## Background
Laboratory staff move samples of 0.1 to 1 mL by hand, hundreds of times a day. They need a hand-held, adjustable single-channel air-displacement micropipette for 100 to 1000 µL, supplied with one disposable tip. Planned output is 100,000 a year. The maker moulds plastic laboratory ware and has a small turning shop. Its presses run one material at a time, and it has no plastic-welding equipment.

## Goals
- Deliver within 8 µL of any set volume, as ISO 8655 allows for this size.
- Show the volume in figures, in steps of 10 µL or finer. Crossing the whole range takes 15 s at most, and the setting does not drift in use.
- Work by one thumb: 20 mm of travel at most, 10 N to dispense and 30 N to expel the last drop, with a clear difference in feel.
- Release the used tip untouched, with 30 N and 10 mm of thumb travel at most.
- Allow the delivered volume to be corrected in service without changing the reading.
- Allow the surfaces beside the tip to be taken off for washing.
- Stay in a relaxed hand without a tight grip.
- Show blue, the colour of this range, when seen from above.

## Constraints
- Length without the tip: 280 mm at most. Grip section: 40 x 30 mm at most. Mass with the tip: 100 g at most.
- Trade tips: 7.4 mm mouth, narrowing 0.07 mm per mm for 13 mm, with an 8.8 mm collar. Their mount is 6.8 mm at its end with the same taper, seated 9 mm deep. Rack holes are 7.9 mm.
- Loads: 40 N on the plunger, 30 N on the tip release, and 30 N upwards and 20 N sideways at the end of the tip mount.
- Use at 5 to 40 °C, wiped with 70% ethanol. Only the tip touches the sample; tips are autoclaved at 121 °C for 20 minutes.

**Design reasoning**

## What the thumb has to do

The thumb has 20 mm for both measuring and expelling the last drop. I give 3 mm to the blow-out, which leaves 17 mm at most for 1000 µL. The liquid hangs on an air cushion that stretches, so the piston must sweep slightly more than it delivers; I allow 1.2%, or 1012 µL.

| Choice | Option | Result |
|---|---|---|
| Piston | 8 mm | 20.1 mm stroke, 23 mm with blow-out: too long |
| | **9.27 mm** | 67.5 mm² x 15 mm = 1012 µL, 18 mm in all |
| | 12 mm | 9 mm stroke, but 0.05 mm of stop error costs 5.7 µL instead of 3.4 |
| Reading | scale along the stem | 10 µL is 0.15 mm: unreadable |
| | counter beside the spindle | adds the spindle's 9.2 mm to a 36 mm grip: 45 mm, over the limit |
| | **counter around the spindle** | rings 17.6 mm across, the first driven directly |
| Feel of the last drop | second spring without preload | rises only 3.8 N over 3 mm: no clear step |
| | **preloaded second spring** | jumps by 13 N |

## One axis from tip to button

Tip cone, piston, spindle, stem and cap stand in line. The return spring lifts all but the cone until the adjustment nut meets a bulkhead in the handle. The nut cannot turn, so turning the button screws the spindle through it and moves the piston's rest position. The lower stop stays put.

The thread's pitch is 1.5 mm, so one turn is 100 µL and the range takes nine turns. The spindle's shoulder and the stem's nose meet the nut a third of a turn beyond either end.

The spindle is aluminium. Its 3.2 cm³ would weigh about 17 g more in stainless steel, and mass is tight.

## Two stops that feel different

The return spring has a rate of 0.086 N/mm and is compressed 63 mm at rest: 5.4 N. At the first stop it gives 6.7 N, and estimated seal drag of 1.4 N brings the thumb to about 8 N.

There the stem lands in a stop sleeve, held up by the blow-out spring: 1.28 N/mm x 10.5 mm = 13.4 N. The thumb must pass about 21 N before the sleeve moves, and reaches about 25 N when it lands on the bulkhead 3 mm lower.

A calibration nut, M22 x 1, sets the sleeve's upper position. Turning it shifts the first stop and leaves the counter alone. An O-ring brakes it.

## A counter that cannot slip

The spindle's 8 mm hexagon slides through the units ring and turns it. Once a turn, two carry teeth move an eight-tooth pinion by a quarter, which moves the next ring by two of its 20 teeth: one digit. Between carries the pinion's long teeth straddle the driving ring's rim and lock the next ring. The three figures count tens of microlitres. They are laser-marked on the rings, whose black POM is a grade that marks white. Each figure has 17.6π/10 = 5.5 mm of rim but a band only 3.2 mm wide, so it lies along the handle, 4 mm tall and 2.6 mm wide, and the volume reads from tip to button.

Twenty notches on the units ring give a click every 5 µL. Two leaves of a PA6 spring drop into them and hold the setting.

## Sealing and the air path

The O-ring stands still in the cone while the piston slides through it. The gap is (11.94 - 9.27)/2 = 1.34 mm for a 1.5 mm cord: 11% squeeze, chosen low to limit drag. A sprung bush holds the ring on its seat with 3 N, more than the drag that could lift it.

The tip holds 1280 µL below the cone. Stroke and blow-out together sweep 1215 µL, or 1249 µL with the dial against its upper stop, so the sample stays out of the cone.

## Getting the tip off

A sleeve around the cone pushes on the tip's collar. It rests 3 mm above the collar, so that slightly wider tips can seat deeper, and moves 7 mm. A long blade inside the handle drives it. A bare 11 x 1.8 mm POM blade over its 73 mm free span buckles at π² x 2700 x 5.35/73² = 27 N, under the 30 N load, so it gets two webs.

The sleeve snaps into the blade's fork and pulls off by hand while the pusher is held down. The cone then unscrews by a 13 mm hexagon.

## Pieces, materials and moulds

At 100,000 a year, moulds suit every plastic piece. One material per press means that blue parts are separate pieces, and no welding means snaps and threads.

| Pieces | Material | Process | What it asks of the shape |
|---|---|---|---|
| Handle | PC-ABS | moulded, two long cores, slides | 0.5° draft, cores meeting at the bulkhead |
| Counter frame | PC-ABS | moulded, unscrewing core | thread along the pull |
| Window | PC | moulded, bars printed | gate on its edge |
| Cap, hook insert | PP, blue | moulded | shallow bead that strips off its core; slides at the barbs |
| Ejector sleeve; tip | PP; medical PP | moulded | long, centred cores |
| Stem, stop sleeve, both nuts, rings, bush | POM | moulded; rings laser-marked | parting clear of running faces |
| Ejector pusher | POM, blue | moulded, opened sideways | hollows facing the handle |
| Piston | POM | moulded, then turned | stock on the sealing band |
| Pinions, click spring | PA6 | moulded | teeth open along the pull |
| Tip cone | POM | moulded | no seam on taper or seal recess |
| Spindle | aluminium 6061-T6 | hexagon bar, turned, milled, anodised | thread relief |
| Four springs | stainless steel 304 | coiled, passivated | closed ends |

The piston band is held to ±0.01 mm, which is ±0.2% of volume.

Bought: FKM O-rings 9 x 1.5 and 17 x 1.5, a 2 x 32 dowel as pinion axle, and an M2.5 x 8 screw, thread-locked into the spindle.

## Order of assembly

1. Run the nut onto the spindle and slide both into the handle from below.
2. Stack axle, rings, pinions and click spring on the frame, with the figures at 100 and the spindle at 1000 µL; snap it in.
3. Load the cone with return spring, greased O-ring, bush, piston and seal spring; screw it in.
4. From above fit blow-out spring, stop sleeve, calibration nut with its ring, stem, screw and cap.
5. Fit ejector spring and pusher, then the sleeve from below.
6. Fit window, hook insert and tip; test for leaks and calibrate by weighing water.

## Check against the brief

| Target | Verdict |
|---|---|
| Within 8 µL | to be tested; slack in hexagon and nut key is estimated at 0.9 µL |
| Figures, steps of 10 µL | met by layout: laser-marked figures every 10 µL, ticks every 5 µL; the figures aren't drawn in the model yet |
| Range in 15 s, no drift | to be tested; nine turns |
| Thumb travel 20 mm | met: 18 mm at 1000 µL |
| 10 N and 30 N, clear step | to be tested; worked at 8 and 25 N, with a jump from 8 to 21 N |
| Tip release 30 N, 10 mm | travel met: 7 mm; force to be tested, estimated at 18 N |
| Correction without changing the reading | met: a turn of the calibration nut moves the first stop by 1 mm, or 67 µL, and the counter not at all |
| Washing | met: sleeve by hand, cone by spanner |
| Relaxed hand | to be tested; a hook rests on the forefinger |
| Blue from above | met: cap, pusher and hook insert |
| Length 280 mm | met: 254 mm |
| Grip 40 x 30 mm | met: about 36 x 25 mm below the hook |
| Mass 100 g | met by sum: 99 g with the tip cone in POM; in PVDF it would weigh 5.3 cm³ x (1.78 - 1.41) g/cm³ = 2 g more and make 101 g; with only 1 g to spare, finished pipettes must be weighed, and tip grip and release force tested on POM |
| Tip and rack sizes | met as drawn: collar 8.8 mm, mouth 7.4 mm and mount 6.8 mm, the last two with the trade taper; the tip's body is 7.84 mm in a 7.9 mm hole, so its moulding tolerance must be set within that 0.06 mm |
| 40 N on the plunger | to be tested; the cap's 1 mm centre over the stem's 14 mm opening sees 1.24 x 0.26 x 7² = 16 MPa |
| 30 N on the release | to be tested; the webs roughly triple the blade's stiffness |
| 30 N up, 20 N sideways | to be tested; the cone sees 20 x 78/67 = 23 MPa at the top of its shaft |
| 5 to 40 °C, ethanol, autoclaved tips | to be tested |
| 100,000 a year | not costed |
| Hundreds of samples a day | not shown; a cycle test must find the wear of seal and piston and how long the grease lasts |

Weak spots, still open; the user's instructions must cover the first, second and last:
- Tips with mouths wider than 7.6 mm meet the ejector before they seal.
- The piston needs its silicone grease; with a dry seal it may not return fully.
- With the seal recess at its upper limit, squeeze falls to about 9%, and to about 2% if the cord is also at its lower limit of 1.42 mm and thinned by its 3% stretch. Before release the recess must be narrowed or the cord's tolerance tightened, and drag worked out again; every pipette is leak-tested.
- Until the PA6 takes up room damp, the dial turns at an estimated 60 to 80 N mm instead of 20 to 35, so the click springs must be conditioned before assembly.
- Unscrewing the cone also releases piston, seal, bush and two springs.

design.py (build123d, millimetres) builds the pieces and their assembly, and ends with product, the parts list, where each made piece names the folder of its shop programs. Its other words: bodies: what moves as one, the first standing still; joins: how the copies of a body hold; joints: a tree, each at 0 in the pose drawn; after: joints that move first; stops: copies that meet at the end of a range; couples: gears, screws, belts and cables; followers: pushed along until they touch; springs: their two ends; order: each copy with the way it comes from, and how far; show: about six seconds of the product at work; stands: false if it is held, hung or bolted down; pushed: stays until it is moved on; bends: pressed aside as the other moves; limbs: a latch, tab or flap that bends as part of its piece; yearly: how many are made in a year; spec: the ratings, loads, sizes and flows of such a product; tolerances: datums, sizes and fits that matter, by piece. Part 1 of 2:

FILE: design.py
from math import acos, cos, degrees, pi, radians, sin, tan

from build123d import *


DRAFT = 0.5  # also on the plunger's stem
SLOPE = tan(radians(DRAFT))
PLAY, CLOSE_PLAY, END_PLAY, SNAP_PLAY = 0.2, 0.1, 0.3, 0.15

# Metering: 100 uL a turn; the piston sweeps 1.2% more, which the air cushion's stretch takes up
PITCH, TURNS, OVERRUN, PISTON_D = 1.5, 9, 0.5, 9.27
STROKE, BLOW_OUT, EJECT = 10 * PITCH, 3, 7

# Tip and cone, to the trade sizes "tip 1000" and "tip cone 1000"
TIP_L, TIP_MOUTH, TIP_OUTLET, COLLAR_D, COLLAR_H, COLLAR_RIBS = 75, 7.4, 0.8, 8.8, 10, 16
TIP_BODY = [(0.7, 0), (3.15, 35), (3.5, 44), (3.7, 58), (3.8, 58.2), (3.82, 60), (3.9, 60.2)]  # radius, height; the point is one straight cone
TIP_BORE = [(TIP_OUTLET / 2, 0), (2.8, 35), (3.08, 44)]  # holds 1280 uL under the cone, more than stroke and blow-out sweep
CONE_END, TAPER, TAPER_L, TIP_SEAT, EJECT_GAP = 6.8, 0.07, 13, 9, 3
CONE_L, CONE_THREAD, CONE_THREAD_L, FINE_PITCH = 109, 16, 8, 1  # M16 x 1
CONE_FLANGE_D, CONE_FLANGE_T, CONE_HEX, CONE_HEX_H = 19, 1.5, 13, 16  # the hexagon stands clear of the handle for a spanner
GLAND_D, GLAND_H, GLAND_LEAD, CHAMBER_D, SPRING_LEDGE = 11.94, 3, 1.2, 10, 38
SHAFT_D, CYLINDER_D, SPRING_BORE, AIR_BORE, CONE_FLARE = 9.4, 12.4, 5.4, 4.6, 4
ORING_BORE, ORING_CORD = 9, 1.5  # stretched 3%, squeezed 11%, sprung onto its seat and run in silicone grease
BUSH_H, BUSH_FLANGE_D, BUSH_FLANGE_T = 3.3, 14, 1.2
PISTON_L, PISTON_BAND, PISTON_NECK_D, PISTON_LEAD, TAIL_D, TAIL_L = 39, 25, 8.8, 1.2, 3.7, 60

# Handle: half its section at the top, and heights from its lower end
HANDLE_H, HANDLE_WALL, HANDLE_HALF, HANDLE_CORNER = 135, 1.4, 12.8, 4
FACETS = [(-14, 3), (-10.5, 9), (-5, HANDLE_HALF), (5, HANDLE_HALF), (12, 10.4), (22.5, 10)]
RIM_H, RIM_TILT, RIM_WALL, CHANNEL_H = 131.2, 7, 1.2, 109.5
BARREL_BACK, BARREL_R, HEM_X, HEM_R = 13, 40, 3, 110
HOOK_ROOT, HOOK_BEND = -9, -18
HOOK_TOP = [(-24, 133.8), (-31, 131.9), (-36, 127.5), (-39.6, 121.4)]
HOOK_UNDER = [(-38.5, 120.6), (-33, 125.8), (-26, 128.6), (-18, 126), (HOOK_ROOT, 117)]
HOOK_PLAN, HOOK_CORNER, HOOK_WALL = [(-40, 5), (HOOK_ROOT, 8.7)], 4, 1.8
INSERT_PLAN, INSERT_CORNER, INSERT_T, INSERT_R = [(-35, 5.4), (-11.5, 8.3)], 3, 1.8, 13.8
POCKET_PLAN = [(-31, 4.3), (-12, 6.7)]
CLIP_X, CLIP_W, CLIP_Y, CLIP_T, CLIP_LEDGE, LUG_X = -21, 3, 1.6, 1, 129.4, -28
WINDOW_H, PANE_W, PANE_L, PANE_T = 44.5, 9.6, 29.5, 1.1
SIGHT_H, SIGHT_W, SIGHT_L = 45.5, 6.4, 25
PANE_HOOK_W, PANE_HOOK_NOSE = 4, 1
BULKHEAD_H, BULKHEAD_T, STOP_BORE, CHANNEL_FLOOR = 99, 2.5, 20, 95.5
CORING_R, CORING_Y = 12.6, (4.5, 9)  # two grooves core out the head behind the pusher
GUIDE_W, GUIDE_Y, CROSS_WALL_X, RAIL_X, BARB = 2, 7.2, 10.5, 14.2, 0.6

# Plunger
CAP_D, CAP_H, CAP_WALL, CAP_EDGE, FLUTES, FLUTE_DEPTH = 22, 8.5, 1.5, 1.8, 5, 0.9
DISH_R, DISH_DEPTH = 75, 0.5
STEM_D, STEM_L, NOSE_D, NOSE_L = 11.8, 40.5, 8.6, 8
KNOB_D, KNOB_H, KNOB_FLAT, BEAD = 18.6, 5.5, 8.5, 0.35
NOSE_BORE, STEM_FLOOR, STUD_FLATS, FLATS_L = 9.4, 2.5, 4.2, 8
SPINDLE_HEX, HEX_L, SCREW_D, STUD_D, STUD_L, PILOT_D, PILOT_L = 8, 34, 7, 5, 10, 5, 5
FIXING_D, FIXING_L, FIXING_PITCH, TAPPED_L, DRILLED_L = 2.5, 8, 0.45, 6.5, 8  # the stem's screw
SCREW_RELIEF = (5, 3)  # diameter and width
END_CHAMFER, SCREW_CHAMFER = 0.6, 0.4
NUT_D, NUT_HUB_D, NUT_H, NUT_FLANGE_T = 17.6, 11, 16.5, 2.5
SCREW_L = OVERRUN + NUT_H + TURNS * PITCH
CAL_D, CAL_H, CAL_SUNK, CAL_TOP, CAL_THREAD_L = 22, 12.5, 11.5, 127.5, 7  # M22 x 1
BRAKE_BORE, BRAKE_CORD, GROOVE_D, GROOVE_W, GROOVE_LIP = 17, 1.5, 17.5, 2, 1  # the O-ring that brakes the calibration nut
CAL_SLOTS, CAL_SLOT_R, CAL_SLOT_L, CAL_SLOT_W = 6, 8.3, 6, 2
STOP_D, STOP_WALL = 15, 1.5

# Counter: 20 teeth on a ring, 8 on a pinion, two teeth to a digit
RING_D, RIM_D, RING_H, UNITS_H, TICK_L, CLICKS = 17.6, 17, 7.4, 12, 3, 20
MODULE, RING_TEETH, PINION_TEETH, BACKLASH, TOOTH_H, TOOTH_GAP = 0.8, 20, 8, 0.16, 1.4, 0.4
TOOTH_ANGLE = 360 / RING_TEETH
AXLE_X = MODULE * (RING_TEETH + PINION_TEETH) / 2
AXLE_D, AXLE_L, AXLE_SEAT, POST_D = 2, 32, 8, 4.4
CLICK_R, CLICK_H, CLICK_DEPTH, NUB_R, DRIVE_H = 6.3, 5, 0.4, 0.8, 2.8
LEAF_ROOT, LEAF_HEEL, LEAF_T, LEAF_TIP_T, LEAF_PRELOAD = 11.2, 5, 2, 1, 0.3
LIP_T, LIP_H, CLICK_BOSS_D = 2.1, 2, 3.8  # the click spring's lip, and its boss, clear of the numerals
BASE_H, FRAME_WALL, DECK_H, JOURNAL_D, JOURNAL_L, SEAL_ROOM_D = 12, 1.5, 23.5, 12, 24.6, 12.2
FIN_ANGLES, FIN_T, FIN_TIGHT = (22, 55, 125, 155), 1.5, 0.045
LATCH_Y, LATCH_W, LATCH_T, LATCH_H, LATCH_BARB = 9.8, 6, 1.3, 1.4, 1

# Ejector: sleeve heights from its lower end, pusher heights from its skirt's edge
SLEEVE_END_D, SLEEVE_BORE, SLEEVE_NECK_D, SLEEVE_WALL = 10.3, 8, 12, 1.1
SLEEVE_NECK, SLEEVE_FLARE, HOOD_R, HOOD_NOSE_R, HOOD_NOSE_X = 62.5, 5, 8.7, 6, 7
SKIRT_PLAN, SKIRT_CORNER, SKIRT_H, PUSHER_WALL = [(10, 8.9), (20.8, 8.3)], 2.4, 22, 1.4
PAD_PLAN, PAD_CORNER, PAD_H, PAD_TILT = [(10, 10.2), (31.3, 7)], 5, 8, 8
PAD_HOLLOW = [(10, 16.6, 4.2, 3.2), (28.5, 10.6, 1.3, 2.05)]  # x, width, height, middle above the skirt
BLADE_X, BLADE_T, BLADE_W, PRONG_L, TAB_W, TAB_T = 17, 1.8, 11, 14, 6.6, 2.5
WEB_Y, WEB_SIDE = (2.2, 3.8), [(3.7, 1), (3.7, -16), (1.5, -32), (1.5, -70), (0, -74)]  # the blade's webs: depth, height
FORK_SLIT, FORK_BARB, FORK_RAMP, STOP_BARB = 1.6, 0.9, 50, 0.9  # the sleeve pulls off the ramps with about 14 N
EJECT_SPRING_X, SPRING_PEG_D, SPRING_PEG_L, CAGE_W, CELL_Y, CELL_W = 15, 2.4, 14, 4.4, 5.1, 3.6

# Heights above the tip's end
Z_CONE = TIP_L - TIP_SEAT
Z_SLEEVE = TIP_L + EJECT_GAP
Z_HANDLE = 159
Z_FRAME = Z_CONE + CONE_L - CONE_THREAD_L
Z_GLAND = Z_CONE + CONE_L - GLAND_H
Z_BUSH = Z_GLAND + ORING_CORD
Z_RINGS = Z_FRAME + DECK_H
Z_UNITS = Z_RINGS + 2 * RING_H
Z_PINION = Z_RINGS + RING_H - TOOTH_H + TOOTH_GAP
Z_CLICK = Z_UNITS + UNITS_H + END_PLAY
Z_NUT = Z_HANDLE + BULKHEAD_H - NUT_H
Z_SPINDLE = Z_NUT - OVERRUN
Z_PISTON = Z_SPINDLE - HEX_L - PISTON_L
Z_FLOOR = Z_HANDLE + BULKHEAD_H + BULKHEAD_T
Z_STOP = Z_FLOOR + BLOW_OUT
Z_CAL = Z_HANDLE + CAL_TOP - CAL_SUNK
Z_STEM = Z_SPINDLE + SCREW_L + OVERRUN
Z_CAP = Z_STEM + STEM_L + KNOB_H + CAP_WALL - CAP_H
Z_CHANNEL = Z_HANDLE + CHANNEL_FLOOR
Z_PUSHER = Z_CHANNEL + EJECT
SLEEVE_L = Z_FRAME - CONE_FLANGE_T - END_PLAY - Z_SLEEVE
BLADE_L = Z_PUSHER - Z_SLEEVE - SLEEVE_L
PRONG_ROOT = PRONG_L - BLADE_L - TAB_T
STOP_H = Z_CAL - Z_STOP
PANE_Y = HANDLE_HALF - SLOPE * (HANDLE_H - WINDOW_H - PANE_L / 2) - PANE_T

# Ribs that hang from the handle's bulkhead: x from, x to, y from, y to, height of the foot
RIBS = [
    (-GUIDE_W / 2, GUIDE_W / 2, GUIDE_Y, HANDLE_HALF, Z_CLICK + CLICK_H + 1),  # keys the adjustment nut
    (CROSS_WALL_X, CROSS_WALL_X + 1.8, 0, HANDLE_HALF, Z_CLICK + CLICK_H + END_PLAY / 2),  # keeps click spring, axle and pinions down
    (FACETS[0][0], -GUIDE_Y, 0, GUIDE_W / 2, Z_CLICK),  # keeps the rings down
    (RAIL_X, BLADE_X - PLAY, WEB_Y[1] + END_PLAY, HANDLE_HALF, Z_FRAME + BASE_H),  # guides the blade and seats the frame
    (FACETS[0][0], -9, 0, 1.8, Z_FRAME + BASE_H),  # seats the frame
    (CROSS_WALL_X, FACETS[-1][0], 0, HANDLE_HALF, Z_CHANNEL - BULKHEAD_T),  # floor of the pusher's channel
]

# Springs: wire, outside diameter, active coils, free length, lower seat, upper seat
SPRINGS = {
    "return": (0.5, 5, 70, 127, Z_CONE + SPRING_LEDGE, Z_PISTON),  # 5.4 N at rest, against 1.4 N of seal drag
    "blow-out": (1.2, 18, 3, 23.5, Z_FLOOR, Z_CAL - STOP_WALL),
    "seal": (0.7, 11.8, 3, 18, Z_BUSH + BUSH_H, Z_RINGS - FRAME_WALL),  # 3 N through the bush onto the O-ring
    "ejector": (0.4, 3.6, 24, 37, Z_CHANNEL, Z_PUSHER + SKIRT_H),
}


def polar(r, angle):
    return r * cos(radians(angle)), r * sin(radians(angle))


def revolved(*points):
    """A round body about Z from its (radius, height) corners."""
    with BuildPart() as body:
        with BuildSketch(Plane.XZ):
            Polygon(*points, align=None)
        revolve(axis=Axis.Z)
    return body.part


def drafted(outline, wide, narrow, draft=DRAFT):
    """An outline that is symmetric about X, drawn from height wide to height narrow."""
    with BuildPart() as body:
        with BuildSketch(Plane((0, 0, wide), (1, 0, 0), (0, 0, narrow - wide))):
            add(outline)
        extrude(amount=abs(narrow - wide), taper=draft)
    return body.part


def pin(d, wide, narrow, x=0):
    """A drafted peg or cored hole, d across at height wide."""
    return Pos(x, 0) * revolved((0, wide), (d / 2, wide), (d / 2 - SLOPE * abs(narrow - wide), narrow), (0, narrow))


def plan(half, corner=0, end=-1, inset=0):
    """An outline from its +Y half, left to right, with the two corners of one end rounded."""
    with BuildSketch() as outline:
        Polygon(*[(x, -y) for x, y in half], *half[::-1], align=None)
        if inset:
            offset(amount=-inset, kind=Kind.INTERSECTION)
        if corner:
            fillet(outline.vertices().group_by(Axis.X)[end], corner - inset)
    return outline.sketch


def patch(x0, x1, y0, y1):
    """A rectangle and its mirror image across X."""
    with BuildSketch() as outline:
        with Locations(*[((x0 + x1) / 2, side * (y0 + y1) / 2) for side in (1, -1)]):
            Rectangle(x1 - x0, y1 - y0)
    return outline.sketch


def hexagon(across_flats):
    with BuildSketch() as outline:
        RegularPolygon(across_flats / 2, 6, major_radius=False)
    return outline.sketch


def corner(builder, d, height):
    """The round edge of that diameter at that height."""
    return min(builder.edges().filter_by(GeomType.CIRCLE), key=lambda edge: abs(edge.radius - d / 2) + abs(edge.arc_center.Z - height))


def handle_bore(height, gap=0):
    return plan(FACETS, HANDLE_CORNER, inset=HANDLE_WALL + SLOPE * (HANDLE_H + height) + gap)


def barrel():
    """The curved back of the handle's top, along which the pusher slides."""
    return pin(2 * BARREL_R, CHANNEL_FLOOR, HANDLE_H + 1, BARREL_BACK - BARREL_R)


def head_coring(grow=0):
    """The two grooves beside the barrel."""
    with BuildPart() as grooves:
        add(drafted(patch(0, BARREL_BACK + 1, CORING_Y[0] - grow, CORING_Y[1] + grow), HANDLE_H, BULKHEAD_H + 1))
        add(pin(2 * (CORING_R - grow), BULKHEAD_H + 1, HANDLE_H), mode=Mode.SUBTRACT)
    return grooves.part


def rim(x):
    return x, RIM_H - x * tan(radians(RIM_TILT))


def hook_crown():
    with BuildLine() as crown:
        Spline(rim(HOOK_BEND), *HOOK_TOP, tangents=[polar(1, 180 - RIM_TILT), polar(1, 243)])
    return crown.line


def hook_side(lift=0):
    """The finger hook's side view, drawn right across the handle."""
    with BuildPart() as body:
        with BuildSketch(Plane.XZ):
            with BuildLine():
                Polyline(HOOK_UNDER[-1], rim(HOOK_ROOT), rim(HOOK_BEND))
                add(hook_crown())
                SagittaArc(HOOK_TOP[-1], HOOK_UNDER[0], -0.4)
                Spline(*HOOK_UNDER)
            make_face()
        extrude(amount=HANDLE_HALF, both=True)
    return Pos(0, 0, lift) * body.part


def hook_pocket():
    """Cores out the hook under its insert"""
    with BuildPart() as pocket:
        add(drafted(plan(POCKET_PLAN), HANDLE_H + 2, CHANNEL_H, 1))
        add(hook_side(HOOK_WALL), mode=Mode.INTERSECT)
        add(pin(2 * INSERT_R + 1, CHANNEL_H, HANDLE_H + 2), mode=Mode.SUBTRACT)
    return pocket.part


def clip_plan(along, across):
    return patch(CLIP_X - CLIP_W / 2 - along, CLIP_X + CLIP_W / 2 + along, 0, CLIP_Y + across)


def make_handle():
    floor = BULKHEAD_H + BULKHEAD_T
    with BuildPart() as hook:
        add(hook_side())
        add(drafted(plan(HOOK_PLAN, HOOK_CORNER, 0), HANDLE_H + 1, CHANNEL_H, 2), mode=Mode.INTERSECT)
        fillet(hook.faces().sort_by(SortBy.AREA)[-1].edges().sort_by(Axis.X)[1:-1], 0.5)
    with BuildPart() as room:
        add(drafted(handle_bore(0), 0, BULKHEAD_H))
        for *rib, foot in RIBS:
            add(drafted(patch(*rib), BULKHEAD_H, foot - Z_HANDLE), mode=Mode.SUBTRACT)
    with BuildPart() as channel:
        add(drafted(patch(10, 25, 0, 14), HANDLE_H, CHANNEL_H))
        add(drafted(plan(SKIRT_PLAN, SKIRT_CORNER, inset=-0.3), CHANNEL_H, CHANNEL_FLOOR))
        add(barrel(), mode=Mode.SUBTRACT)
        add(head_coring())
    with BuildPart() as well:
        add(drafted(plan(FACETS, inset=RIM_WALL), HANDLE_H, CAL_TOP))
        split(bisect_by=Plane.YZ, keep=Keep.BOTTOM)
        add(pin(CAL_D + 2 * END_PLAY, HANDLE_H, CAL_TOP))  # round toward the pusher, where a thick rim takes the gate
    with BuildPart() as handle:
        add(drafted(plan(FACETS, HANDLE_CORNER), HANDLE_H, 0))
        with Locations((HEM_X, 0, HEM_R + PLAY)):
            Cylinder(HEM_R, 3 * HANDLE_HALF, rotation=(90, 0, 0), mode=Mode.INTERSECT)
        fillet(handle.faces().sort_by(Axis.Z)[0].edges(), 0.9)
        split(bisect_by=Plane((0, 0, RIM_H)).rotated((0, RIM_TILT, 0)), keep=Keep.BOTTOM)
        add(hook.part)
        for hollow in (room.part, channel.part, well.part, hook_pocket()):
            add(hollow, mode=Mode.SUBTRACT)
        # Calibration thread, blow-out chamber with a lead-in for the brake ring, and the holes for stem and blade
        with Locations((0, 0, CAL_TOP - CAL_THREAD_L / 2)):
            Cylinder(CAL_D / 2, CAL_THREAD_L, mode=Mode.SUBTRACT)
        add(pin(STOP_BORE, CAL_TOP - CAL_THREAD_L, floor), mode=Mode.SUBTRACT)
        with Locations((0, 0, CAL_TOP - CAL_THREAD_L - 0.5)):
            Cone(STOP_BORE / 2 - 0.05, STOP_BORE / 2 + 0.45, 1, mode=Mode.SUBTRACT)
        add(pin(NOSE_BORE, floor, BULKHEAD_H), mode=Mode.SUBTRACT)
        with BuildSketch(Plane.XY.offset(CHANNEL_FLOOR)):
            add(patch(BLADE_X - PLAY, BLADE_X + BLADE_T + PLAY, 0, BLADE_W / 2 + PLAY))
            add(patch(BLADE_X - WEB_SIDE[0][0] - PLAY, BLADE_X, WEB_Y[0] - PLAY, WEB_Y[1] + PLAY))
        extrude(amount=-BULKHEAD_T, mode=Mode.SUBTRACT)
        # Peg for the ejector spring and a ledge for the hook insert's clip, cored from below
        add(pin(SPRING_PEG_D, CHANNEL_FLOOR, CHANNEL_FLOOR + SPRING_PEG_L, EJECT_SPRING_X))
        add(drafted(clip_plan(1.6, BARB + 1.6), CLIP_LEDGE - 6, CLIP_LEDGE + HOOK_WALL) & hook_side())
        add(drafted(clip_plan(PLAY, BARB + PLAY), CLIP_LEDGE - 6, CLIP_LEDGE), mode=Mode.SUBTRACT)
        add(drafted(clip_plan(0.1, 0.1), CLIP_LEDGE + HOOK_WALL, CLIP_LEDGE), mode=Mode.SUBTRACT)
        # Window recess and sight; the counter frame latches in a slot behind the pane and in one opposite
        with BuildSketch(Plane.XZ.offset(PANE_Y)):
            with Locations((0, WINDOW_H)):
                RectangleRounded(PANE_W + PLAY, PANE_L + PLAY, 0.6)
            with Locations((0, WINDOW_H + PANE_L / 2)):  # room for the pane's gate
                SlotOverall(3.6, 1.2)
        extrude(amount=2, mode=Mode.SUBTRACT)
        with Locations((0, -PANE_Y, SIGHT_H)):
            Box(SIGHT_W, 4, SIGHT_L, mode=Mode.SUBTRACT)
        with Locations((0, 0, Z_RINGS - Z_HANDLE - LATCH_H / 2)):
            Box(SIGHT_W, 2 * HANDLE_HALF, LATCH_H + PLAY, mode=Mode.SUBTRACT)
    return handle.part


def snap_leg(thickness, length, nose=1.3):
    """A leg and its barb, drawn from the edge that it catches"""
    with BuildSketch() as leg:
        Polygon((0, length), (-thickness, length), (-thickness, 0.3 - nose), (-0.1, -nose), (0.5, -0.35), (0.5, -SNAP_PLAY), (0, -SNAP_PLAY), align=None)
    return leg.sketch


def make_hook_insert():
    leg = snap_leg(CLIP_T, HANDLE_H - 0.5 - CLIP_LEDGE)
    with BuildPart() as insert:
        add(hook_side(INSERT_T))
        add(hook_side(), mode=Mode.SUBTRACT)
        add(drafted(plan(INSERT_PLAN, INSERT_CORNER, 0), RIM_H - 5, HANDLE_H + 1), mode=Mode.INTERSECT)
        crown = [edge for face in insert.faces() if face.normal_at().Z > 0.5 for edge in face.edges()]
        fillet([edge for edge in crown if crown.count(edge) == 1], 0.9)
        add(pin(2 * INSERT_R, HANDLE_H + 1, CAL_TOP), mode=Mode.SUBTRACT)
        # A clip of two barbed legs, and a lug that lines the insert up in the pocket
        with BuildSketch(Plane.YZ.offset(CLIP_X)):
            with Locations((CLIP_Y, CLIP_LEDGE)):
                add(leg)
            mirror(about=Plane.YZ)
        extrude(amount=CLIP_W / 2, both=True)
        add(drafted(patch(LUG_X - 0.5, LUG_X + 0.5, 0, POCKET_PLAN[0][1]), RIM_H + 2.8, RIM_H + 0.3))
    return insert.part


def make_window():
    """The black bars printed on its back, which hide the gears between the numerals, are left off"""
    with BuildPart() as window:
        with BuildSketch():
            RectangleRounded(PANE_W, PANE_L, 0.5)
        extrude(amount=PANE_T)
        for side in (1, -1):  # a hook at each end of the sight; the pane bows to let them in
            height = SIGHT_H + side * (SIGHT_L / 2 - CLOSE_PLAY)
            wall = PANE_Y - (HANDLE_HALF - HANDLE_WALL - SLOPE * (HANDLE_H + height))
            with BuildSketch(Plane((0, height - WINDOW_H, -wall), (0, side, 0), (side, 0, 0))):
                add(snap_leg(PANE_T, wall, PANE_HOOK_NOSE))
            extrude(amount=PANE_HOOK_W / 2, both=True)
        with Locations((0, SIGHT_H - WINDOW_H + (SIGHT_L - TICK_L) / 2 - PLAY)):  # index line for the ticks
            Box(0.4, TICK_L, 0.4)
    return window.part


def knob_outline(gap=0):
    """Round with five flats, which key the cap to the stem"""
    with BuildSketch() as outline:
        Circle(KNOB_D / 2 + gap)
        RegularPolygon(KNOB_FLAT + gap, FLUTES, major_radius=False, rotation=180, mode=Mode.INTERSECT)
    return outline.sketch


def make_button_cap():
    r, ceiling = CAP_D / 2, CAP_H - CAP_WALL
    crest, lip = ceiling - KNOB_H - 0.6, KNOB_D / 2 - BEAD
    with BuildPart() as cap:
        add(pin(CAP_D, 0, CAP_H))
        fillet(cap.edges().sort_by(Axis.Z)[-1], CAP_EDGE)
        with Locations((0, 0, CAP_H - DISH_DEPTH + DISH_R)):
            Sphere(DISH_R, rotation=(90, 0, 0), mode=Mode.SUBTRACT)
        flute = pin(3 * r, CAP_H, 0)
        with PolarLocations(2.5 * r - FLUTE_DEPTH, FLUTES):
            add(flute, mode=Mode.SUBTRACT)
        add(drafted(knob_outline(0.08), 0, ceiling), mode=Mode.SUBTRACT)
        # Snap bead, ramped both ways so that it strips off its core and prises off the knob
        add(revolved((lip + 0.6, crest - 0.8), (lip + 0.6, crest + 0.9), (lip, crest + 0.1), (lip, crest - 0.1)))
    return cap.part


def make_plunger_stem():
    top, socket = STEM_L + KNOB_H, STUD_L - OVERRUN
    with BuildSketch() as key:
        Circle(STUD_D / 2 + CLOSE_PLAY)
        Rectangle(NOSE_D, STUD_FLATS + PLAY, mode=Mode.INTERSECT)
    with BuildPart() as stem:
        add(pin(STEM_D, STEM_L, NOSE_L))
        add(pin(NOSE_D, NOSE_L, 0))  # meets the nut a third of a turn under 100 uL
        add(drafted(knob_outline(), STEM_L, top))
        split(bisect_by=Plane.YZ.offset(0.4 - KNOB_D / 2))  # flat for the gate
        fillet(corner(stem, STEM_D, STEM_L), 1)
        add(pin(KNOB_D - 4.6, top, STEM_L + 2), mode=Mode.SUBTRACT)
        add(pin(STEM_D - 4, top, socket + STEM_FLOOR), mode=Mode.SUBTRACT)
        # Socket that slips over the spindle's flats
        add(drafted(key.sketch, socket - FLATS_L + 0.5, socket), mode=Mode.SUBTRACT)
        add(pin(STUD_D + END_PLAY, 0, socket - FLATS_L + 0.5), mode=Mode.SUBTRACT)
        Hole(FIXING_D / 2 + PLAY)
    return stem.part


def make_spindle():
    (neck, neck_l), top = SCREW_RELIEF, SCREW_L + STUD_L
    with BuildPart() as spindle:
        extrude(hexagon(SPINDLE_HEX), amount=-HEX_L)
        add(revolved((SPINDLE_HEX / 2 - PLAY, -HEX_L), (SPINDLE_HEX, -HEX_L), (SPINDLE_HEX, SPINDLE_HEX / 2 + PLAY - HEX_L)), mode=Mode.SUBTRACT)  # lead-in
        # Relief, lead screw and stud
        add(revolved((0, 0), (neck / 2, 0), (neck / 2, neck_l), (SCREW_D / 2, neck_l), (SCREW_D / 2, SCREW_L), (STUD_D / 2, SCREW_L), (STUD_D / 2, top), (0, top)))
        with Locations((0, 0, -HEX_L - PILOT_L / 2)):
            Cylinder(PILOT_D / 2, PILOT_L)
        chamfer([corner(spindle, PILOT_D, -HEX_L - PILOT_L), corner(spindle, STUD_D, top)], END_CHAMFER)
        chamfer(corner(spindle, SCREW_D, SCREW_L), SCREW_CHAMFER)
        with BuildSketch(Plane.XY.offset(top)):  # two flats key the stem
            add(patch(-STUD_D, STUD_D, STUD_FLATS / 2, STUD_D))
        extrude(amount=-FLATS_L, mode=Mode.SUBTRACT)
        with Locations((0, 0, top)):
            Hole((FIXING_D - FIXING_PITCH) / 2, DRILLED_L)
            Hole(FIXING_D / 2, TAPPED_L)
    return spindle.part


def make_adjustment_nut():
    with BuildPart() as nut:
        add(pin(NUT_D, NUT_H, NUT_H - NUT_FLANGE_T))
        add(pin(NUT_HUB_D, NUT_H, 0))
        fillet(corner(nut, NUT_HUB_D, NUT_H - NUT_FLANGE_T), 0.8)
        Hole(SCREW_D / 2)
        extrude(patch(-(GUIDE_W + CLOSE_PLAY) / 2, (GUIDE_W + CLOSE_PLAY) / 2, GUIDE_Y - 0.15, NUT_D), amount=NUT_H, mode=Mode.SUBTRACT)
        extrude(patch(-NUT_D, 0.3 - GUIDE_Y, 0, GUIDE_W / 2 + 0.3), amount=NUT_H, mode=Mode.SUBTRACT)
    return nut.part


def make_calibration_nut():
    with BuildPart() as nut:
        with Locations((0, 0, CAL_H - CAL_THREAD_L / 2)):
            Cylinder(CAL_D / 2, CAL_THREAD_L)
        add(pin(STOP_BORE - 2 * PLAY, CAL_H - CAL_THREAD_L, 0))
        with BuildSketch(Plane.XY.offset(GROOVE_LIP)):  # groove of the brake ring
            Circle(CAL_D / 2)
            Circle(GROOVE_D / 2, mode=Mode.SUBTRACT)
        extrude(amount=GROOVE_W, mode=Mode.SUBTRACT)
        add(pin(STEM_D + PLAY, CAL_H, 0), mode=Mode.SUBTRACT)
        with BuildSketch(Plane.XY.offset(CAL_H)):  # pockets for the pin spanner
            with PolarLocations(CAL_SLOT_R, CAL_SLOTS):
                SlotOverall(CAL_SLOT_L, CAL_SLOT_W, rotation=90)
        extrude(amount=GROOVE_LIP + GROOVE_W + 2.5 - CAL_H, taper=1, mode=Mode.SUBTRACT)
    return nut.part


def make_stop_sleeve():
    first_stop = Z_STEM + NOSE_L - STROKE - Z_STOP
    with BuildPart() as sleeve:
        add(pin(STOP_D, STOP_H, 0))
        add(pin(STOP_BORE - 2 * PLAY, STOP_H, STOP_H - STOP_WALL))
        add(pin(STEM_D + PLAY, STOP_H, first_stop), mode=Mode.SUBTRACT)
        Hole(NOSE_BORE / 2)
        split(bisect_by=Plane.YZ.offset(STOP_BORE / 2 - 0.8), keep=Keep.BOTTOM)  # flat for the gate
        chamfer(corner(sleeve, STEM_D + PLAY, STOP_H), END_CHAMFER)
        fillet(corner(sleeve, STOP_D, STOP_H - STOP_WALL), 0.3)
    return sleeve.part


def make_piston():
    r = PISTON_D / 2
    with BuildPart() as piston:
        add(revolved((0, 0), (r - 0.5, 0), (r, PISTON_LEAD), (r, PISTON_BAND), (0, PISTON_BAND)))
        add(pin(PISTON_NECK_D, PISTON_BAND, PISTON_L))
        add(pin(TAIL_D, 0, -TAIL_L))
        chamfer([corner(piston, TAIL_D, -TAIL_L), corner(piston, PISTON_NECK_D, PISTON_L)], END_CHAMFER)
        add(pin(PILOT_D + 0.3, PISTON_L, 2.5), mode=Mode.SUBTRACT)
    return piston.part


def make_seal_bush():
    nose, flange = (GLAND_D - PLAY) / 2, BUSH_H - BUSH_FLANGE_T
    with BuildPart() as bush:  # its nose stands on the O-ring, its flange clear of the cone
        add(revolved((0, 0), (nose, 0), (nose + 0.35, flange), (0, flange)))
        add(pin(BUSH_FLANGE_D, BUSH_H, flange))
        add(pin(PISTON_D + END_PLAY, BUSH_H, 0), mode=Mode.SUBTRACT)
    return bush.part


def make_tip_cone():
    seat, gland = CONE_L - CONE_THREAD_L, CONE_L - GLAND_H
    flange, chamber = seat - CONE_FLANGE_T, Z_PISTON - STROKE - BLOW_OUT - 1 - Z_CONE
    with BuildPart() as cone:
        add(revolved((0, 0), (CONE_END / 2, 0), ((CONE_END + TAPER * TAPER_L) / 2, TAPER_L), (SHAFT_D / 2, chamber - 1 - CONE_FLARE),
                     (CYLINDER_D / 2, chamber - 1), (CYLINDER_D / 2 + PLAY, flange), (CONE_FLANGE_D / 2, flange), (CONE_FLANGE_D / 2, seat),
                     (CONE_THREAD / 2, seat), (CONE_THREAD / 2, CONE_L), (0, CONE_L)))
        fillet(cone.edges().sort_by(Axis.Z)[0], 0.3)
        add(drafted(hexagon(CONE_HEX), flange, flange - CONE_HEX_H))
        # O-ring gland, piston chamber, spring bore and air passage
        add(revolved((0, CONE_L), (GLAND_D / 2 + 0.4, CONE_L), (GLAND_D / 2, CONE_L - GLAND_LEAD), (GLAND_D / 2, gland), (CHAMBER_D / 2, gland),
                     (CHAMBER_D / 2 - SLOPE * (gland - chamber), chamber), (SPRING_BORE / 2 + 0.35, chamber - CONE_FLARE), (SPRING_BORE / 2, SPRING_LEDGE),
                     (0, SPRING_LEDGE)), mode=Mode.SUBTRACT)
        add(pin(AIR_BORE, 0, SPRING_LEDGE), mode=Mode.SUBTRACT)
    return cone.part


def make_tip():
    r, shoulder = COLLAR_D / 2, TIP_L - COLLAR_H
    with BuildPart() as tip:
        add(revolved((0, 0), *TIP_BODY, (r - 0.48, shoulder), (r - 0.2, shoulder), (r - 0.15, TIP_L - 1), (r, TIP_L - 0.8), (r, TIP_L), (0, TIP_L)))
        rib = pin(0.7, TIP_L - 0.5, shoulder + 0.5)
        with PolarLocations(r - 0.36, COLLAR_RIBS):
            add(rib)
        add(revolved((0, 0), *TIP_BORE, ((TIP_MOUTH - TAPER * TAPER_L) / 2, TIP_L - TAPER_L), (TIP_MOUTH / 2, TIP_L), (0, TIP_L)), mode=Mode.SUBTRACT)
    return tip.part


def make_counter_frame():
    post, catch, foot, barb = Z_PINION - Z_FRAME, DECK_H - LATCH_H, Z_FRAME - Z_HANDLE, LATCH_Y + LATCH_BARB
    with BuildPart() as latches:
        with BuildSketch(Plane.YZ):
            Polygon((LATCH_Y - LATCH_T - PLAY, BASE_H), (LATCH_Y + 0.1, BASE_H), (LATCH_Y, catch), (barb, catch), (barb, catch + PLAY), (LATCH_Y + 0.1, DECK_H),
                    (LATCH_Y - LATCH_T, DECK_H), align=None)
            mirror(about=Plane.YZ)
        extrude(amount=LATCH_W, both=True)
        add(drafted(patch(-LATCH_W / 2 - PLAY, LATCH_W / 2 + PLAY, 0, HANDLE_HALF), 0, DECK_H), mode=Mode.INTERSECT)
    with BuildPart() as fins:  # tight in the handle's bore and on its rails over their whole height, they take the cone's side loads
        fin = drafted(patch(0, BLADE_X, 0, FIN_T / 2), 0, DECK_H - 0.5)
        with Locations(*[Rot(0, 0, side * angle) for angle in FIN_ANGLES for side in (1, -1)]):
            add(fin)
        add(drafted(handle_bore(foot, -FIN_TIGHT), 0, DECK_H), mode=Mode.INTERSECT)
        split(bisect_by=Plane((RAIL_X + FIN_TIGHT, 0, BULKHEAD_H - foot), z_dir=(1, 0, SLOPE)), keep=Keep.BOTTOM)
    with BuildPart() as hollow:
        add(drafted(patch(CONE_THREAD / 2, BLADE_X - PLAY - FRAME_WALL, 0, BLADE_W / 2 + 0.5), 0, BASE_H - FRAME_WALL))
        add(pin(CONE_THREAD + 2 * FRAME_WALL, BASE_H, 0), mode=Mode.SUBTRACT)
        add(pin(AXLE_D, BASE_H - FRAME_WALL, post - AXLE_SEAT - FRAME_WALL, AXLE_X))
    with BuildPart() as frame:
        add(drafted(handle_bore(foot, CLOSE_PLAY), 0, BASE_H))
        add(drafted(patch(BLADE_X - 0.6, FACETS[-1][0], 0, BLADE_W / 2 + 0.6), BASE_H, 0, 2), mode=Mode.SUBTRACT)  # guides the blade's foot
        add(pin(SEAL_ROOM_D + 2.4, BASE_H, DECK_H))
        add(pin(JOURNAL_D, DECK_H, DECK_H + JOURNAL_L))
        add(pin(POST_D + PLAY, BASE_H, post, AXLE_X))
        add(drafted(patch(0, AXLE_X, 0, FIN_T / 2), BASE_H, DECK_H - 0.5))
        add([fins.part, latches.part])
        add(hollow.part, mode=Mode.SUBTRACT)
        Hole(CONE_THREAD / 2, BASE_H - FRAME_WALL)
        add(pin(SEAL_ROOM_D, BASE_H - FRAME_WALL, DECK_H - FRAME_WALL), mode=Mode.SUBTRACT)
        add(pin(JOURNAL_D - 2, DECK_H - FRAME_WALL, DECK_H + JOURNAL_L), mode=Mode.SUBTRACT)
        chamfer(corner(frame, JOURNAL_D - 2, DECK_H - FRAME_WALL), 0.3)
        with Locations((AXLE_X, 0, post)):
            Hole((AXLE_D + CLOSE_PLAY / 2) / 2, AXLE_SEAT)  # the axle slips in, and the click spring caps it
    return frame.part


def root_radius(teeth):
    return MODULE * (teeth / 2 - 1.25)


def tooth_gaps(teeth, angles):
    """Spaces between 20 degree involute teeth, one at each of the angles."""
    pitch = MODULE * teeth / 2
    base, tip = pitch * cos(radians(20)), pitch + 1.1 * MODULE

    def involute(r):
        return tan(acos(base / r)) - acos(base / r)

    def half(r):
        return degrees((pi * MODULE + BACKLASH) / (4 * pitch) + involute(r) - involute(pitch))

    with BuildSketch() as gap:
        with BuildLine():
            flank = ThreePointArc(*[polar(r, half(r)) for r in (base, (base + tip) / 2, tip)])
            Polyline((root_radius(teeth), 0), (root_radius(teeth), root_radius(teeth) * tan(radians(half(base)))), flank @ 0)
            Line(flank @ 1, (tip + 1, 0))
            mirror(about=Plane.XZ)
        make_face()
    return [Rot(0, 0, angle) * gap.sketch.face() for angle in angles]


def carry_drum(top):
    """From below: two carry teeth, the notched rim that locks the pinion, and the unbroken band for the numerals, whose laser marks are left off."""
    with BuildSketch() as rim_outline:
        Circle(RIM_D / 2)
        add(tooth_gaps(RING_TEETH, [0]), mode=Mode.SUBTRACT)
    with BuildPart() as drum:
        with BuildSketch(Plane.XY.offset(CLOSE_PLAY)):
            add(rim_outline.sketch)
            Polygon((0, 0), polar(RIM_D, -TOOTH_ANGLE), polar(RIM_D, TOOTH_ANGLE), align=None, mode=Mode.INTERSECT)
            add(tooth_gaps(RING_TEETH, (-TOOTH_ANGLE, TOOTH_ANGLE)), mode=Mode.SUBTRACT)
        extrude(amount=TOOTH_H - CLOSE_PLAY)
        extrude(Pos(0, 0, TOOTH_H) * rim_outline.sketch, amount=TOOTH_H, dir=(0, 0, 1))
        add(pin(2 * root_radius(RING_TEETH) + 0.1, TOOTH_H, 0))
        add(pin(RING_D, top, 2 * TOOTH_H))
    return drum.part


def make_digit_ring():
    with BuildPart() as ring:
        add(carry_drum(RING_H - TOOTH_H))
        add(pin(RING_D, RING_H - TOOTH_H, RING_H))
        with BuildSketch(Plane.XY.offset(RING_H - TOOTH_H)):
            add(tooth_gaps(RING_TEETH, [k * TOOTH_ANGLE for k in range(RING_TEETH)]))
        extrude(amount=TOOTH_H, mode=Mode.SUBTRACT)
        add(pin(JOURNAL_D + PLAY, 0, RING_H), mode=Mode.SUBTRACT)
    return ring.part


def make_units_ring():
    top, ceiling, drive = UNITS_H + CLICK_H, UNITS_H - 1.8, SPINDLE_HEX + CLOSE_PLAY
    with BuildPart() as ring:
        add(carry_drum(UNITS_H - TICK_L))
        add(pin(RIM_D, UNITS_H - TICK_L, UNITS_H))
        with BuildSketch(Plane.XY.offset(UNITS_H)):  # a tick every 5 uL
            with PolarLocations(RIM_D / 2, CLICKS):
                Rectangle(0.8, 0.5)
        extrude(amount=-TICK_L, mode=Mode.SUBTRACT)
        with BuildSketch(Plane.XY.offset(UNITS_H)) as wheel:  # a rounded click notch for each tick
            Circle(CLICK_R)
            with PolarLocations(CLICK_R - CLICK_DEPTH + NUB_R, CLICKS):
                Circle(NUB_R, mode=Mode.SUBTRACT)
            fillet(wheel.vertices(), NUB_R / 2)
        extrude(amount=CLICK_H)
        add(pin(JOURNAL_D + PLAY - 4 * SLOPE * RING_H, 0, ceiling), mode=Mode.SUBTRACT)
        # A close hexagon keys the ring to the spindle, and a funnel below it clears the spindle
        extrude(hexagon(drive), amount=top, mode=Mode.SUBTRACT)
        add(revolved((0, ceiling), (drive / 2 + 0.9, ceiling), (drive / 2 + 0.8, top - DRIVE_H - 2), (drive / 2 - 0.1, top - DRIVE_H), (0, top - DRIVE_H)), mode=Mode.SUBTRACT)
    return ring.part


def make_pinion():
    step, short = 360 / PINION_TEETH, 2 * (TOOTH_H - TOOTH_GAP)
    with BuildPart() as pinion:
        with BuildSketch():
            Circle(MODULE * (PINION_TEETH / 2 + 1))
            add(tooth_gaps(PINION_TEETH, [(k + 0.5) * step for k in range(PINION_TEETH)]), mode=Mode.SUBTRACT)
        extrude(amount=short + TOOTH_H)
        with BuildSketch(Plane.XY.offset(short)):  # every other tooth passes under the drum's rim
            with PolarLocations(0, PINION_TEETH // 2):
                Polygon(polar(1, -step / 2), polar(6, -step / 2), polar(6, step / 2), polar(1, step / 2), align=None)
        extrude(amount=TOOTH_H, mode=Mode.SUBTRACT)
        add(pin(2 * root_radius(PINION_TEETH) - 0.1, short, RING_H))
        Hole((AXLE_D + CLOSE_PLAY) / 2)
    return pinion.part


def make_click_spring():
    tip, foot = CLICK_R + 0.4, Z_PINION + 2 * RING_H + END_PLAY / 2 - Z_CLICK
    with BuildPart() as spring:
        with BuildSketch() as outline:  # two tapered leaves on a crossbar, which lies between the handle's walls and steadies the axle
            Polygon((-1, tip), (RAIL_X, LEAF_HEEL), (RAIL_X, LEAF_HEEL + LEAF_T), (-1, tip + LEAF_TIP_T), align=None)
            with Locations((0, CLICK_R - CLICK_DEPTH + NUB_R - LEAF_PRELOAD)):
                Circle(NUB_R)
            mirror(about=Plane.XZ)
            add(patch(LEAF_ROOT, RAIL_X, 0, CLICK_R))
            fillet(outline.vertices().filter_by_position(Axis.X, LEAF_ROOT - 0.1, LEAF_ROOT + 0.1), 1)
            with Locations((AXLE_X, 0)):
                Circle(POST_D / 2)
        extrude(amount=CLICK_H)
        with BuildSketch(Plane.XY.offset(CLICK_H)):  # a lip between the handle's cross wall and rails takes the clicks' torque
            add(patch(RAIL_X - LIP_T, RAIL_X, 0, CLICK_R))
        extrude(amount=LIP_H)
        chamfer(spring.edges().group_by(Axis.Z)[-1].sort_by(Axis.X)[0], END_CHAMFER)
        add(pin(CLICK_BOSS_D, 0, foot, AXLE_X))
        add(pin(AXLE_D + PLAY, foot, Z_PINION - AXLE_SEAT + AXLE_L - Z_CLICK, AXLE_X), mode=Mode.SUBTRACT)
    return spring.part


def hood_section(height, r, nose_r, nose_x):
    """Two arcs and their tangents; with nose_x = 0, a circle in the same four parts."""
    angle = degrees(acos((HOOD_R - HOOD_NOSE_R) / HOOD_NOSE_X))
    with BuildLine(Plane.XY.offset(height)) as outline:
        nose = CenterArc((nose_x, 0), nose_r, -angle + 10 * (nose_x == 0), 2 * angle - 20 * (nose_x == 0))
        back = CenterArc((0, 0), r, angle, 360 - 2 * angle)
        for a, b in ((nose @ 1, back @ 0), (back @ 1, nose @ 0)):
            Line(a, b) if nose_x else RadiusArc(a, b, -r)
    return outline.wire()


def sleeve_hood(wall=0):
    """The sleeve's flare and head, or with wall the room inside them."""
    neck, grow = SLEEVE_NECK_D / 2 - wall, 0.25
    return Solid.make_loft([hood_section(SLEEVE_NECK + wall / 2, neck, neck, 0),
                            hood_section(SLEEVE_NECK + SLEEVE_FLARE + wall / 2, HOOD_R - wall, HOOD_NOSE_R - wall, HOOD_NOSE_X),
                            hood_section(SLEEVE_L, HOOD_R - wall + grow, HOOD_NOSE_R - wall + grow, HOOD_NOSE_X)], ruled=True)


def make_ejector_sleeve():
    nose, inner_neck = HOOD_NOSE_X + HOOD_NOSE_R, SLEEVE_NECK + SLEEVE_WALL / 2
    with BuildPart() as sleeve:
        add(revolved((0, 0), (SLEEVE_END_D / 2, 0), (SLEEVE_NECK_D / 2, SLEEVE_NECK), (0, SLEEVE_NECK)))
        fillet(corner(sleeve, SLEEVE_END_D, 0), 0.7)
        add(sleeve_hood())
        fillet(sleeve.edges().filter_by(Plane.XY).filter_by_position(Axis.Z, SLEEVE_NECK - 1, SLEEVE_NECK + SLEEVE_FLARE + 1), 3)
        # Tab for the pusher's fork, on a gusset
        add(drafted(patch(nose - 3, BLADE_X + BLADE_T + 0.4, 0, TAB_W / 2), SLEEVE_L, SLEEVE_L - TAB_T))
        with BuildSketch(Plane.XZ):
            with Locations((nose - 0.5, SLEEVE_L - TAB_T)):
                Polygon((0, 0), (0, -3), (6, 0), align=None)
        extrude(amount=1.2, both=True)
        add(sleeve_hood(SLEEVE_WALL), mode=Mode.SUBTRACT)
        add(revolved((0, 0), (SLEEVE_BORE / 2, 0), (SLEEVE_NECK_D / 2 - SLEEVE_WALL, inner_neck), (0, inner_neck)), mode=Mode.SUBTRACT)
    return sleeve.part


def pusher_pockets():
    """Hollows of the thumb pad and skirt, open toward the handle; the middle one cages the spring"""
    front, back = SKIRT_PLAN[0][0], SKIRT_PLAN[1][0] - PUSHER_WALL
    with BuildPart() as pockets:
        for y, width, low, end in ((0, CAGE_W, PUSHER_WALL, back), (0, CAGE_W, -1, BLADE_X),
                                   (CELL_Y, CELL_W, PUSHER_WALL, back), (-CELL_Y, CELL_W, PUSHER_WALL, back)):
            with BuildSketch(Plane.YZ.offset(front)):
                with Locations((y, (low + SKIRT_H) / 2)):
                    Rectangle(width, SKIRT_H - low)
            extrude(amount=end - front, taper=DRAFT)
        for x, width, height, middle in PAD_HOLLOW:
            with BuildSketch(Plane.YZ.offset(x)):
                with Locations((0, SKIRT_H + middle)):
                    RectangleRounded(width, height, height / 3)
        loft()
    return pockets.part


def pusher_blade():
    """A webbed blade. Its tongue pushes the sleeve's tab; two prongs lift the tab on ramps, and their outer barbs stop under the counter frame"""
    y, edge, catch, stop = TAB_W / 2 + CLOSE_PLAY, BLADE_W / 2, -BLADE_L - TAB_T, Z_FRAME - Z_PUSHER
    crest, end = catch - FORK_BARB / tan(radians(FORK_RAMP)), catch - 2.6
    with BuildPart() as blade:
        with BuildSketch(Plane.YZ.offset(BLADE_X)):
            with GridLocations(sum(WEB_Y), 0, 2, 1):
                Rectangle(WEB_Y[1] - WEB_Y[0], 2 * BLADE_L)
        extrude(amount=-WEB_SIDE[0][0], taper=DRAFT)
        with BuildSketch(Plane.XZ):
            Polygon((BLADE_X, 1), *[(BLADE_X - depth, height) for depth, height in WEB_SIDE], align=None)
        extrude(amount=edge, both=True, mode=Mode.INTERSECT)
        with BuildSketch(Plane.YZ.offset(BLADE_X)):
            Polygon((0, 1), (0, -BLADE_L), (y - FORK_SLIT, -BLADE_L), (y - FORK_SLIT, PRONG_ROOT), (y, PRONG_ROOT), (y, catch), (y - FORK_BARB, crest),
                    (y - FORK_BARB, crest - 0.3), (y + 0.1, end), (edge - 0.6, end), (edge + STOP_BARB, stop - 1), (edge + STOP_BARB, stop),
                    (edge, stop), (edge, 1), align=None)
            with Locations((y - FORK_SLIT / 2, PRONG_ROOT)):
                Circle(FORK_SLIT / 2, mode=Mode.SUBTRACT)
            mirror(about=Plane.YZ)
        extrude(amount=BLADE_T)
    return blade.part


def make_ejector_pusher():
    with BuildPart() as pusher:
        with BuildSketch(Plane.XY.offset(SKIRT_H - 1)):
            add(plan(PAD_PLAN, PAD_CORNER))
        extrude(amount=PAD_H + 1)
        split(bisect_by=Plane((0, 0, SKIRT_H + PAD_H)).rotated((0, PAD_TILT, 0)), keep=Keep.BOTTOM)
        split(bisect_by=Plane((SKIRT_PLAN[1][0], 0, SKIRT_H)).rotated((0, -1, 0)), keep=Keep.TOP)
        for level, radius in ((-1, 2.2), (0, 0.8)):
            fillet(pusher.faces().sort_by(Axis.Z)[level].edges().sort_by(Axis.X)[1:], radius)
        extrude(plan(SKIRT_PLAN, SKIRT_CORNER), amount=SKIRT_H + 1)
        with Locations((BARREL_BACK - BARREL_R, 0)):
            Hole(BARREL_R + PLAY)
        add(pusher_pockets(), mode=Mode.SUBTRACT)
        add(pusher_blade())
    return pusher.part


def make_spring(name):
    wire, outer, _, _, low, high = SPRINGS[name]
    with BuildPart() as spring:
        with BuildSketch():
            Circle(outer / 2)
            Circle(outer / 2 - wire, mode=Mode.SUBTRACT)
        extrude(amount=high - low)  # the coil's envelope at its fitted length
    return spring.part


def make_o_ring(bore, cord):
    with BuildPart() as ring:
        Torus((bore + cord) / 2, cord / 2)  # drawn unsqueezed
    return ring.part


def make_pinion_axle():
    with BuildPart() as axle:
        with Locations((0, 0, AXLE_L / 2)):
            Cylinder(AXLE_D / 2, AXLE_L)
        chamfer(axle.edges().filter_by(GeomType.CIRCLE), 0.2)
    return axle.part


def make_stem_screw():
    with BuildPart() as screw:
        add(revolved((0, -FIXING_L), (FIXING_D / 2, -FIXING_L), (FIXING_D / 2, 0), (2.25, 0), (2.25, FIXING_D), (0, FIXING_D)))
        chamfer([corner(screw, FIXING_D, -FIXING_L), corner(screw, 4.5, FIXING_D)], 0.25)
        extrude(Pos(0, 0, FIXING_D) * hexagon(2), amount=-1.4, mode=Mode.SUBTRACT)
    return screw.part

if __name__ == "__main__":
    digit_ring, pinion = make_digit_ring(), make_pinion()
    assembly = Compound(children=[
        Location((0, 0, Z_HANDLE)) * make_handle(),  # Handle-1
        Location((0, 0, Z_HANDLE)) * make_hook_insert(),  # Hook insert-1
        Location((0, -PANE_Y, Z_HANDLE + WINDOW_H), (90, 0, 0)) * make_window(),  # Window-1
        Location((0, 0, Z_CAP), (0, 0, -90)) * make_button_cap(),  # Button cap-1
        Location((0, 0, Z_STEM), (0, 0, TOOTH_ANGLE + 180)) * make_plunger_stem(),  # Plunger stem-1
        Location((0, 0, Z_SPINDLE + SCREW_L + STUD_L + STEM_FLOOR)) * make_stem_screw(),  # Stem screw, thread lock-1
        Location((0, 0, Z_SPINDLE), (0, 0, TOOTH_ANGLE)) * make_spindle(),  # Spindle-1
        Location((0, 0, Z_NUT)) * make_adjustment_nut(),  # Adjustment nut-1
        Location((0, 0, Z_CAL)) * make_calibration_nut(),  # Calibration nut-1
        Location((0, 0, Z_CAL + GROOVE_LIP + GROOVE_W / 2)) * make_o_ring(BRAKE_BORE, BRAKE_CORD),  # Brake ring-1
        Location((0, 0, Z_STOP)) * make_stop_sleeve(),  # Stop sleeve-1
        Location((0, 0, Z_FLOOR)) * make_spring("blow-out"),  # Blow-out spring-1
        Location((0, 0, Z_FRAME)) * make_counter_frame(),  # Counter frame-1
        *[Location((0, 0, Z_RINGS + k * RING_H), (0, 0, TOOTH_ANGLE)) * digit_ring for k in range(2)],  # Digit ring
        Location((0, 0, Z_UNITS), (0, 0, TOOTH_ANGLE)) * make_units_ring(),  # Units ring-1
        *[Location((AXLE_X, 0, Z_PINION + k * RING_H)) * pinion for k in range(2)],  # Pinion
        Location((AXLE_X, 0, Z_PINION - AXLE_SEAT)) * make_pinion_axle(),  # Pinion axle-1
        Location((0, 0, Z_CLICK)) * make_click_spring(),  # Click spring-1
        Location((0, 0, Z_PISTON)) * make_piston(),  # Piston-1
        Location((0, 0, Z_CONE + SPRING_LEDGE)) * make_spring("return"),  # Return spring-1
        Location((0, 0, Z_GLAND + ORING_CORD / 2)) * make_o_ring(ORING_BORE, ORING_CORD),  # O-ring-1
        Location((0, 0, Z_BUSH)) * make_seal_bush(),  # Seal bush-1
        Location((0, 0, Z_BUSH + BUSH_H)) * make_spring("seal"),  # Seal spring-1
        Location((0, 0, Z_CONE)) * make_tip_cone(),  # Tip cone-1
        Location((0, 0, Z_PUSHER)) * make_ejector_pusher(),  # Ejector pusher-1
        Location((EJECT_SPRING_X, 0, Z_CHANNEL)) * make_spring("ejector"),  # Ejector spring-1
        Location((0, 0, Z_SLEEVE)) * make_ejector_sleeve(),  # Ejector sleeve-1
        Location((0, 0, 0)) * make_tip(),  # Tip-1
    ])

UP, DOWN = [0, 0, 1], [0, 0, -1]
WHITE, BLUE, BLACK = "#e6e4ea plastic", "#142f78 plastic", "#1c1c20 plastic"
POM, STAINLESS = "acetal (POM)", "stainless steel 304"
BUTTON, THUMB_PAD = [0, 0, Z_CAP + CAP_H - DISH_DEPTH], [22, 0, Z_PUSHER + SKIRT_H + 4.9]
SIDES = [("back", 1), ("front", -1)]
DIAL_ENDS = [-360 * OVERRUN / PITCH, 360 * (TURNS + OVERRUN / PITCH)]
PISTON_DRAG = ["Return spring-1", ["O-ring-1", "Piston-1"], "silicone grease"]


def made(folder, material, finish, *threads, **more):
    listed = [{"male": male, "d": d, "pitch": pitch, "from": [0, 0, low], "to": [0, 0, high]} for male, d, pitch, low, high in threads]
    return {"folder": folder, "material": material, "finish": finish, **({"threads": listed} if listed else {}), **more}


def joint(name, kind, moves, z, axis, x=0, on="frame", **more):
    return {"name": name, "type": kind, "on": on, "moves": moves, "at": [x, 0, z], "axis": axis, **more}


def seated(copy, name, body, x=0):
    low, high = SPRINGS[name][4:]
    return {"copy": copy, "from": ["frame", [x, 0, low]], "to": [body, [x, 0, high]]}


def act(name, moved, grip, at, by, curve, source="worked"):
    return {"act": name, "joint": moved, "from": curve[0][0], "to": curve[-1][0], "grip": grip, "at": at, "hold": "Handle-1", "by": by, "curve": curve, "source": source}


def put(copy, way, travel):
    return {"put": [copy], "from": way, "travel": travel}


product = {
    "name": "Adjustable single-channel micropipette 100-1000 uL",
    "yearly": 100000,
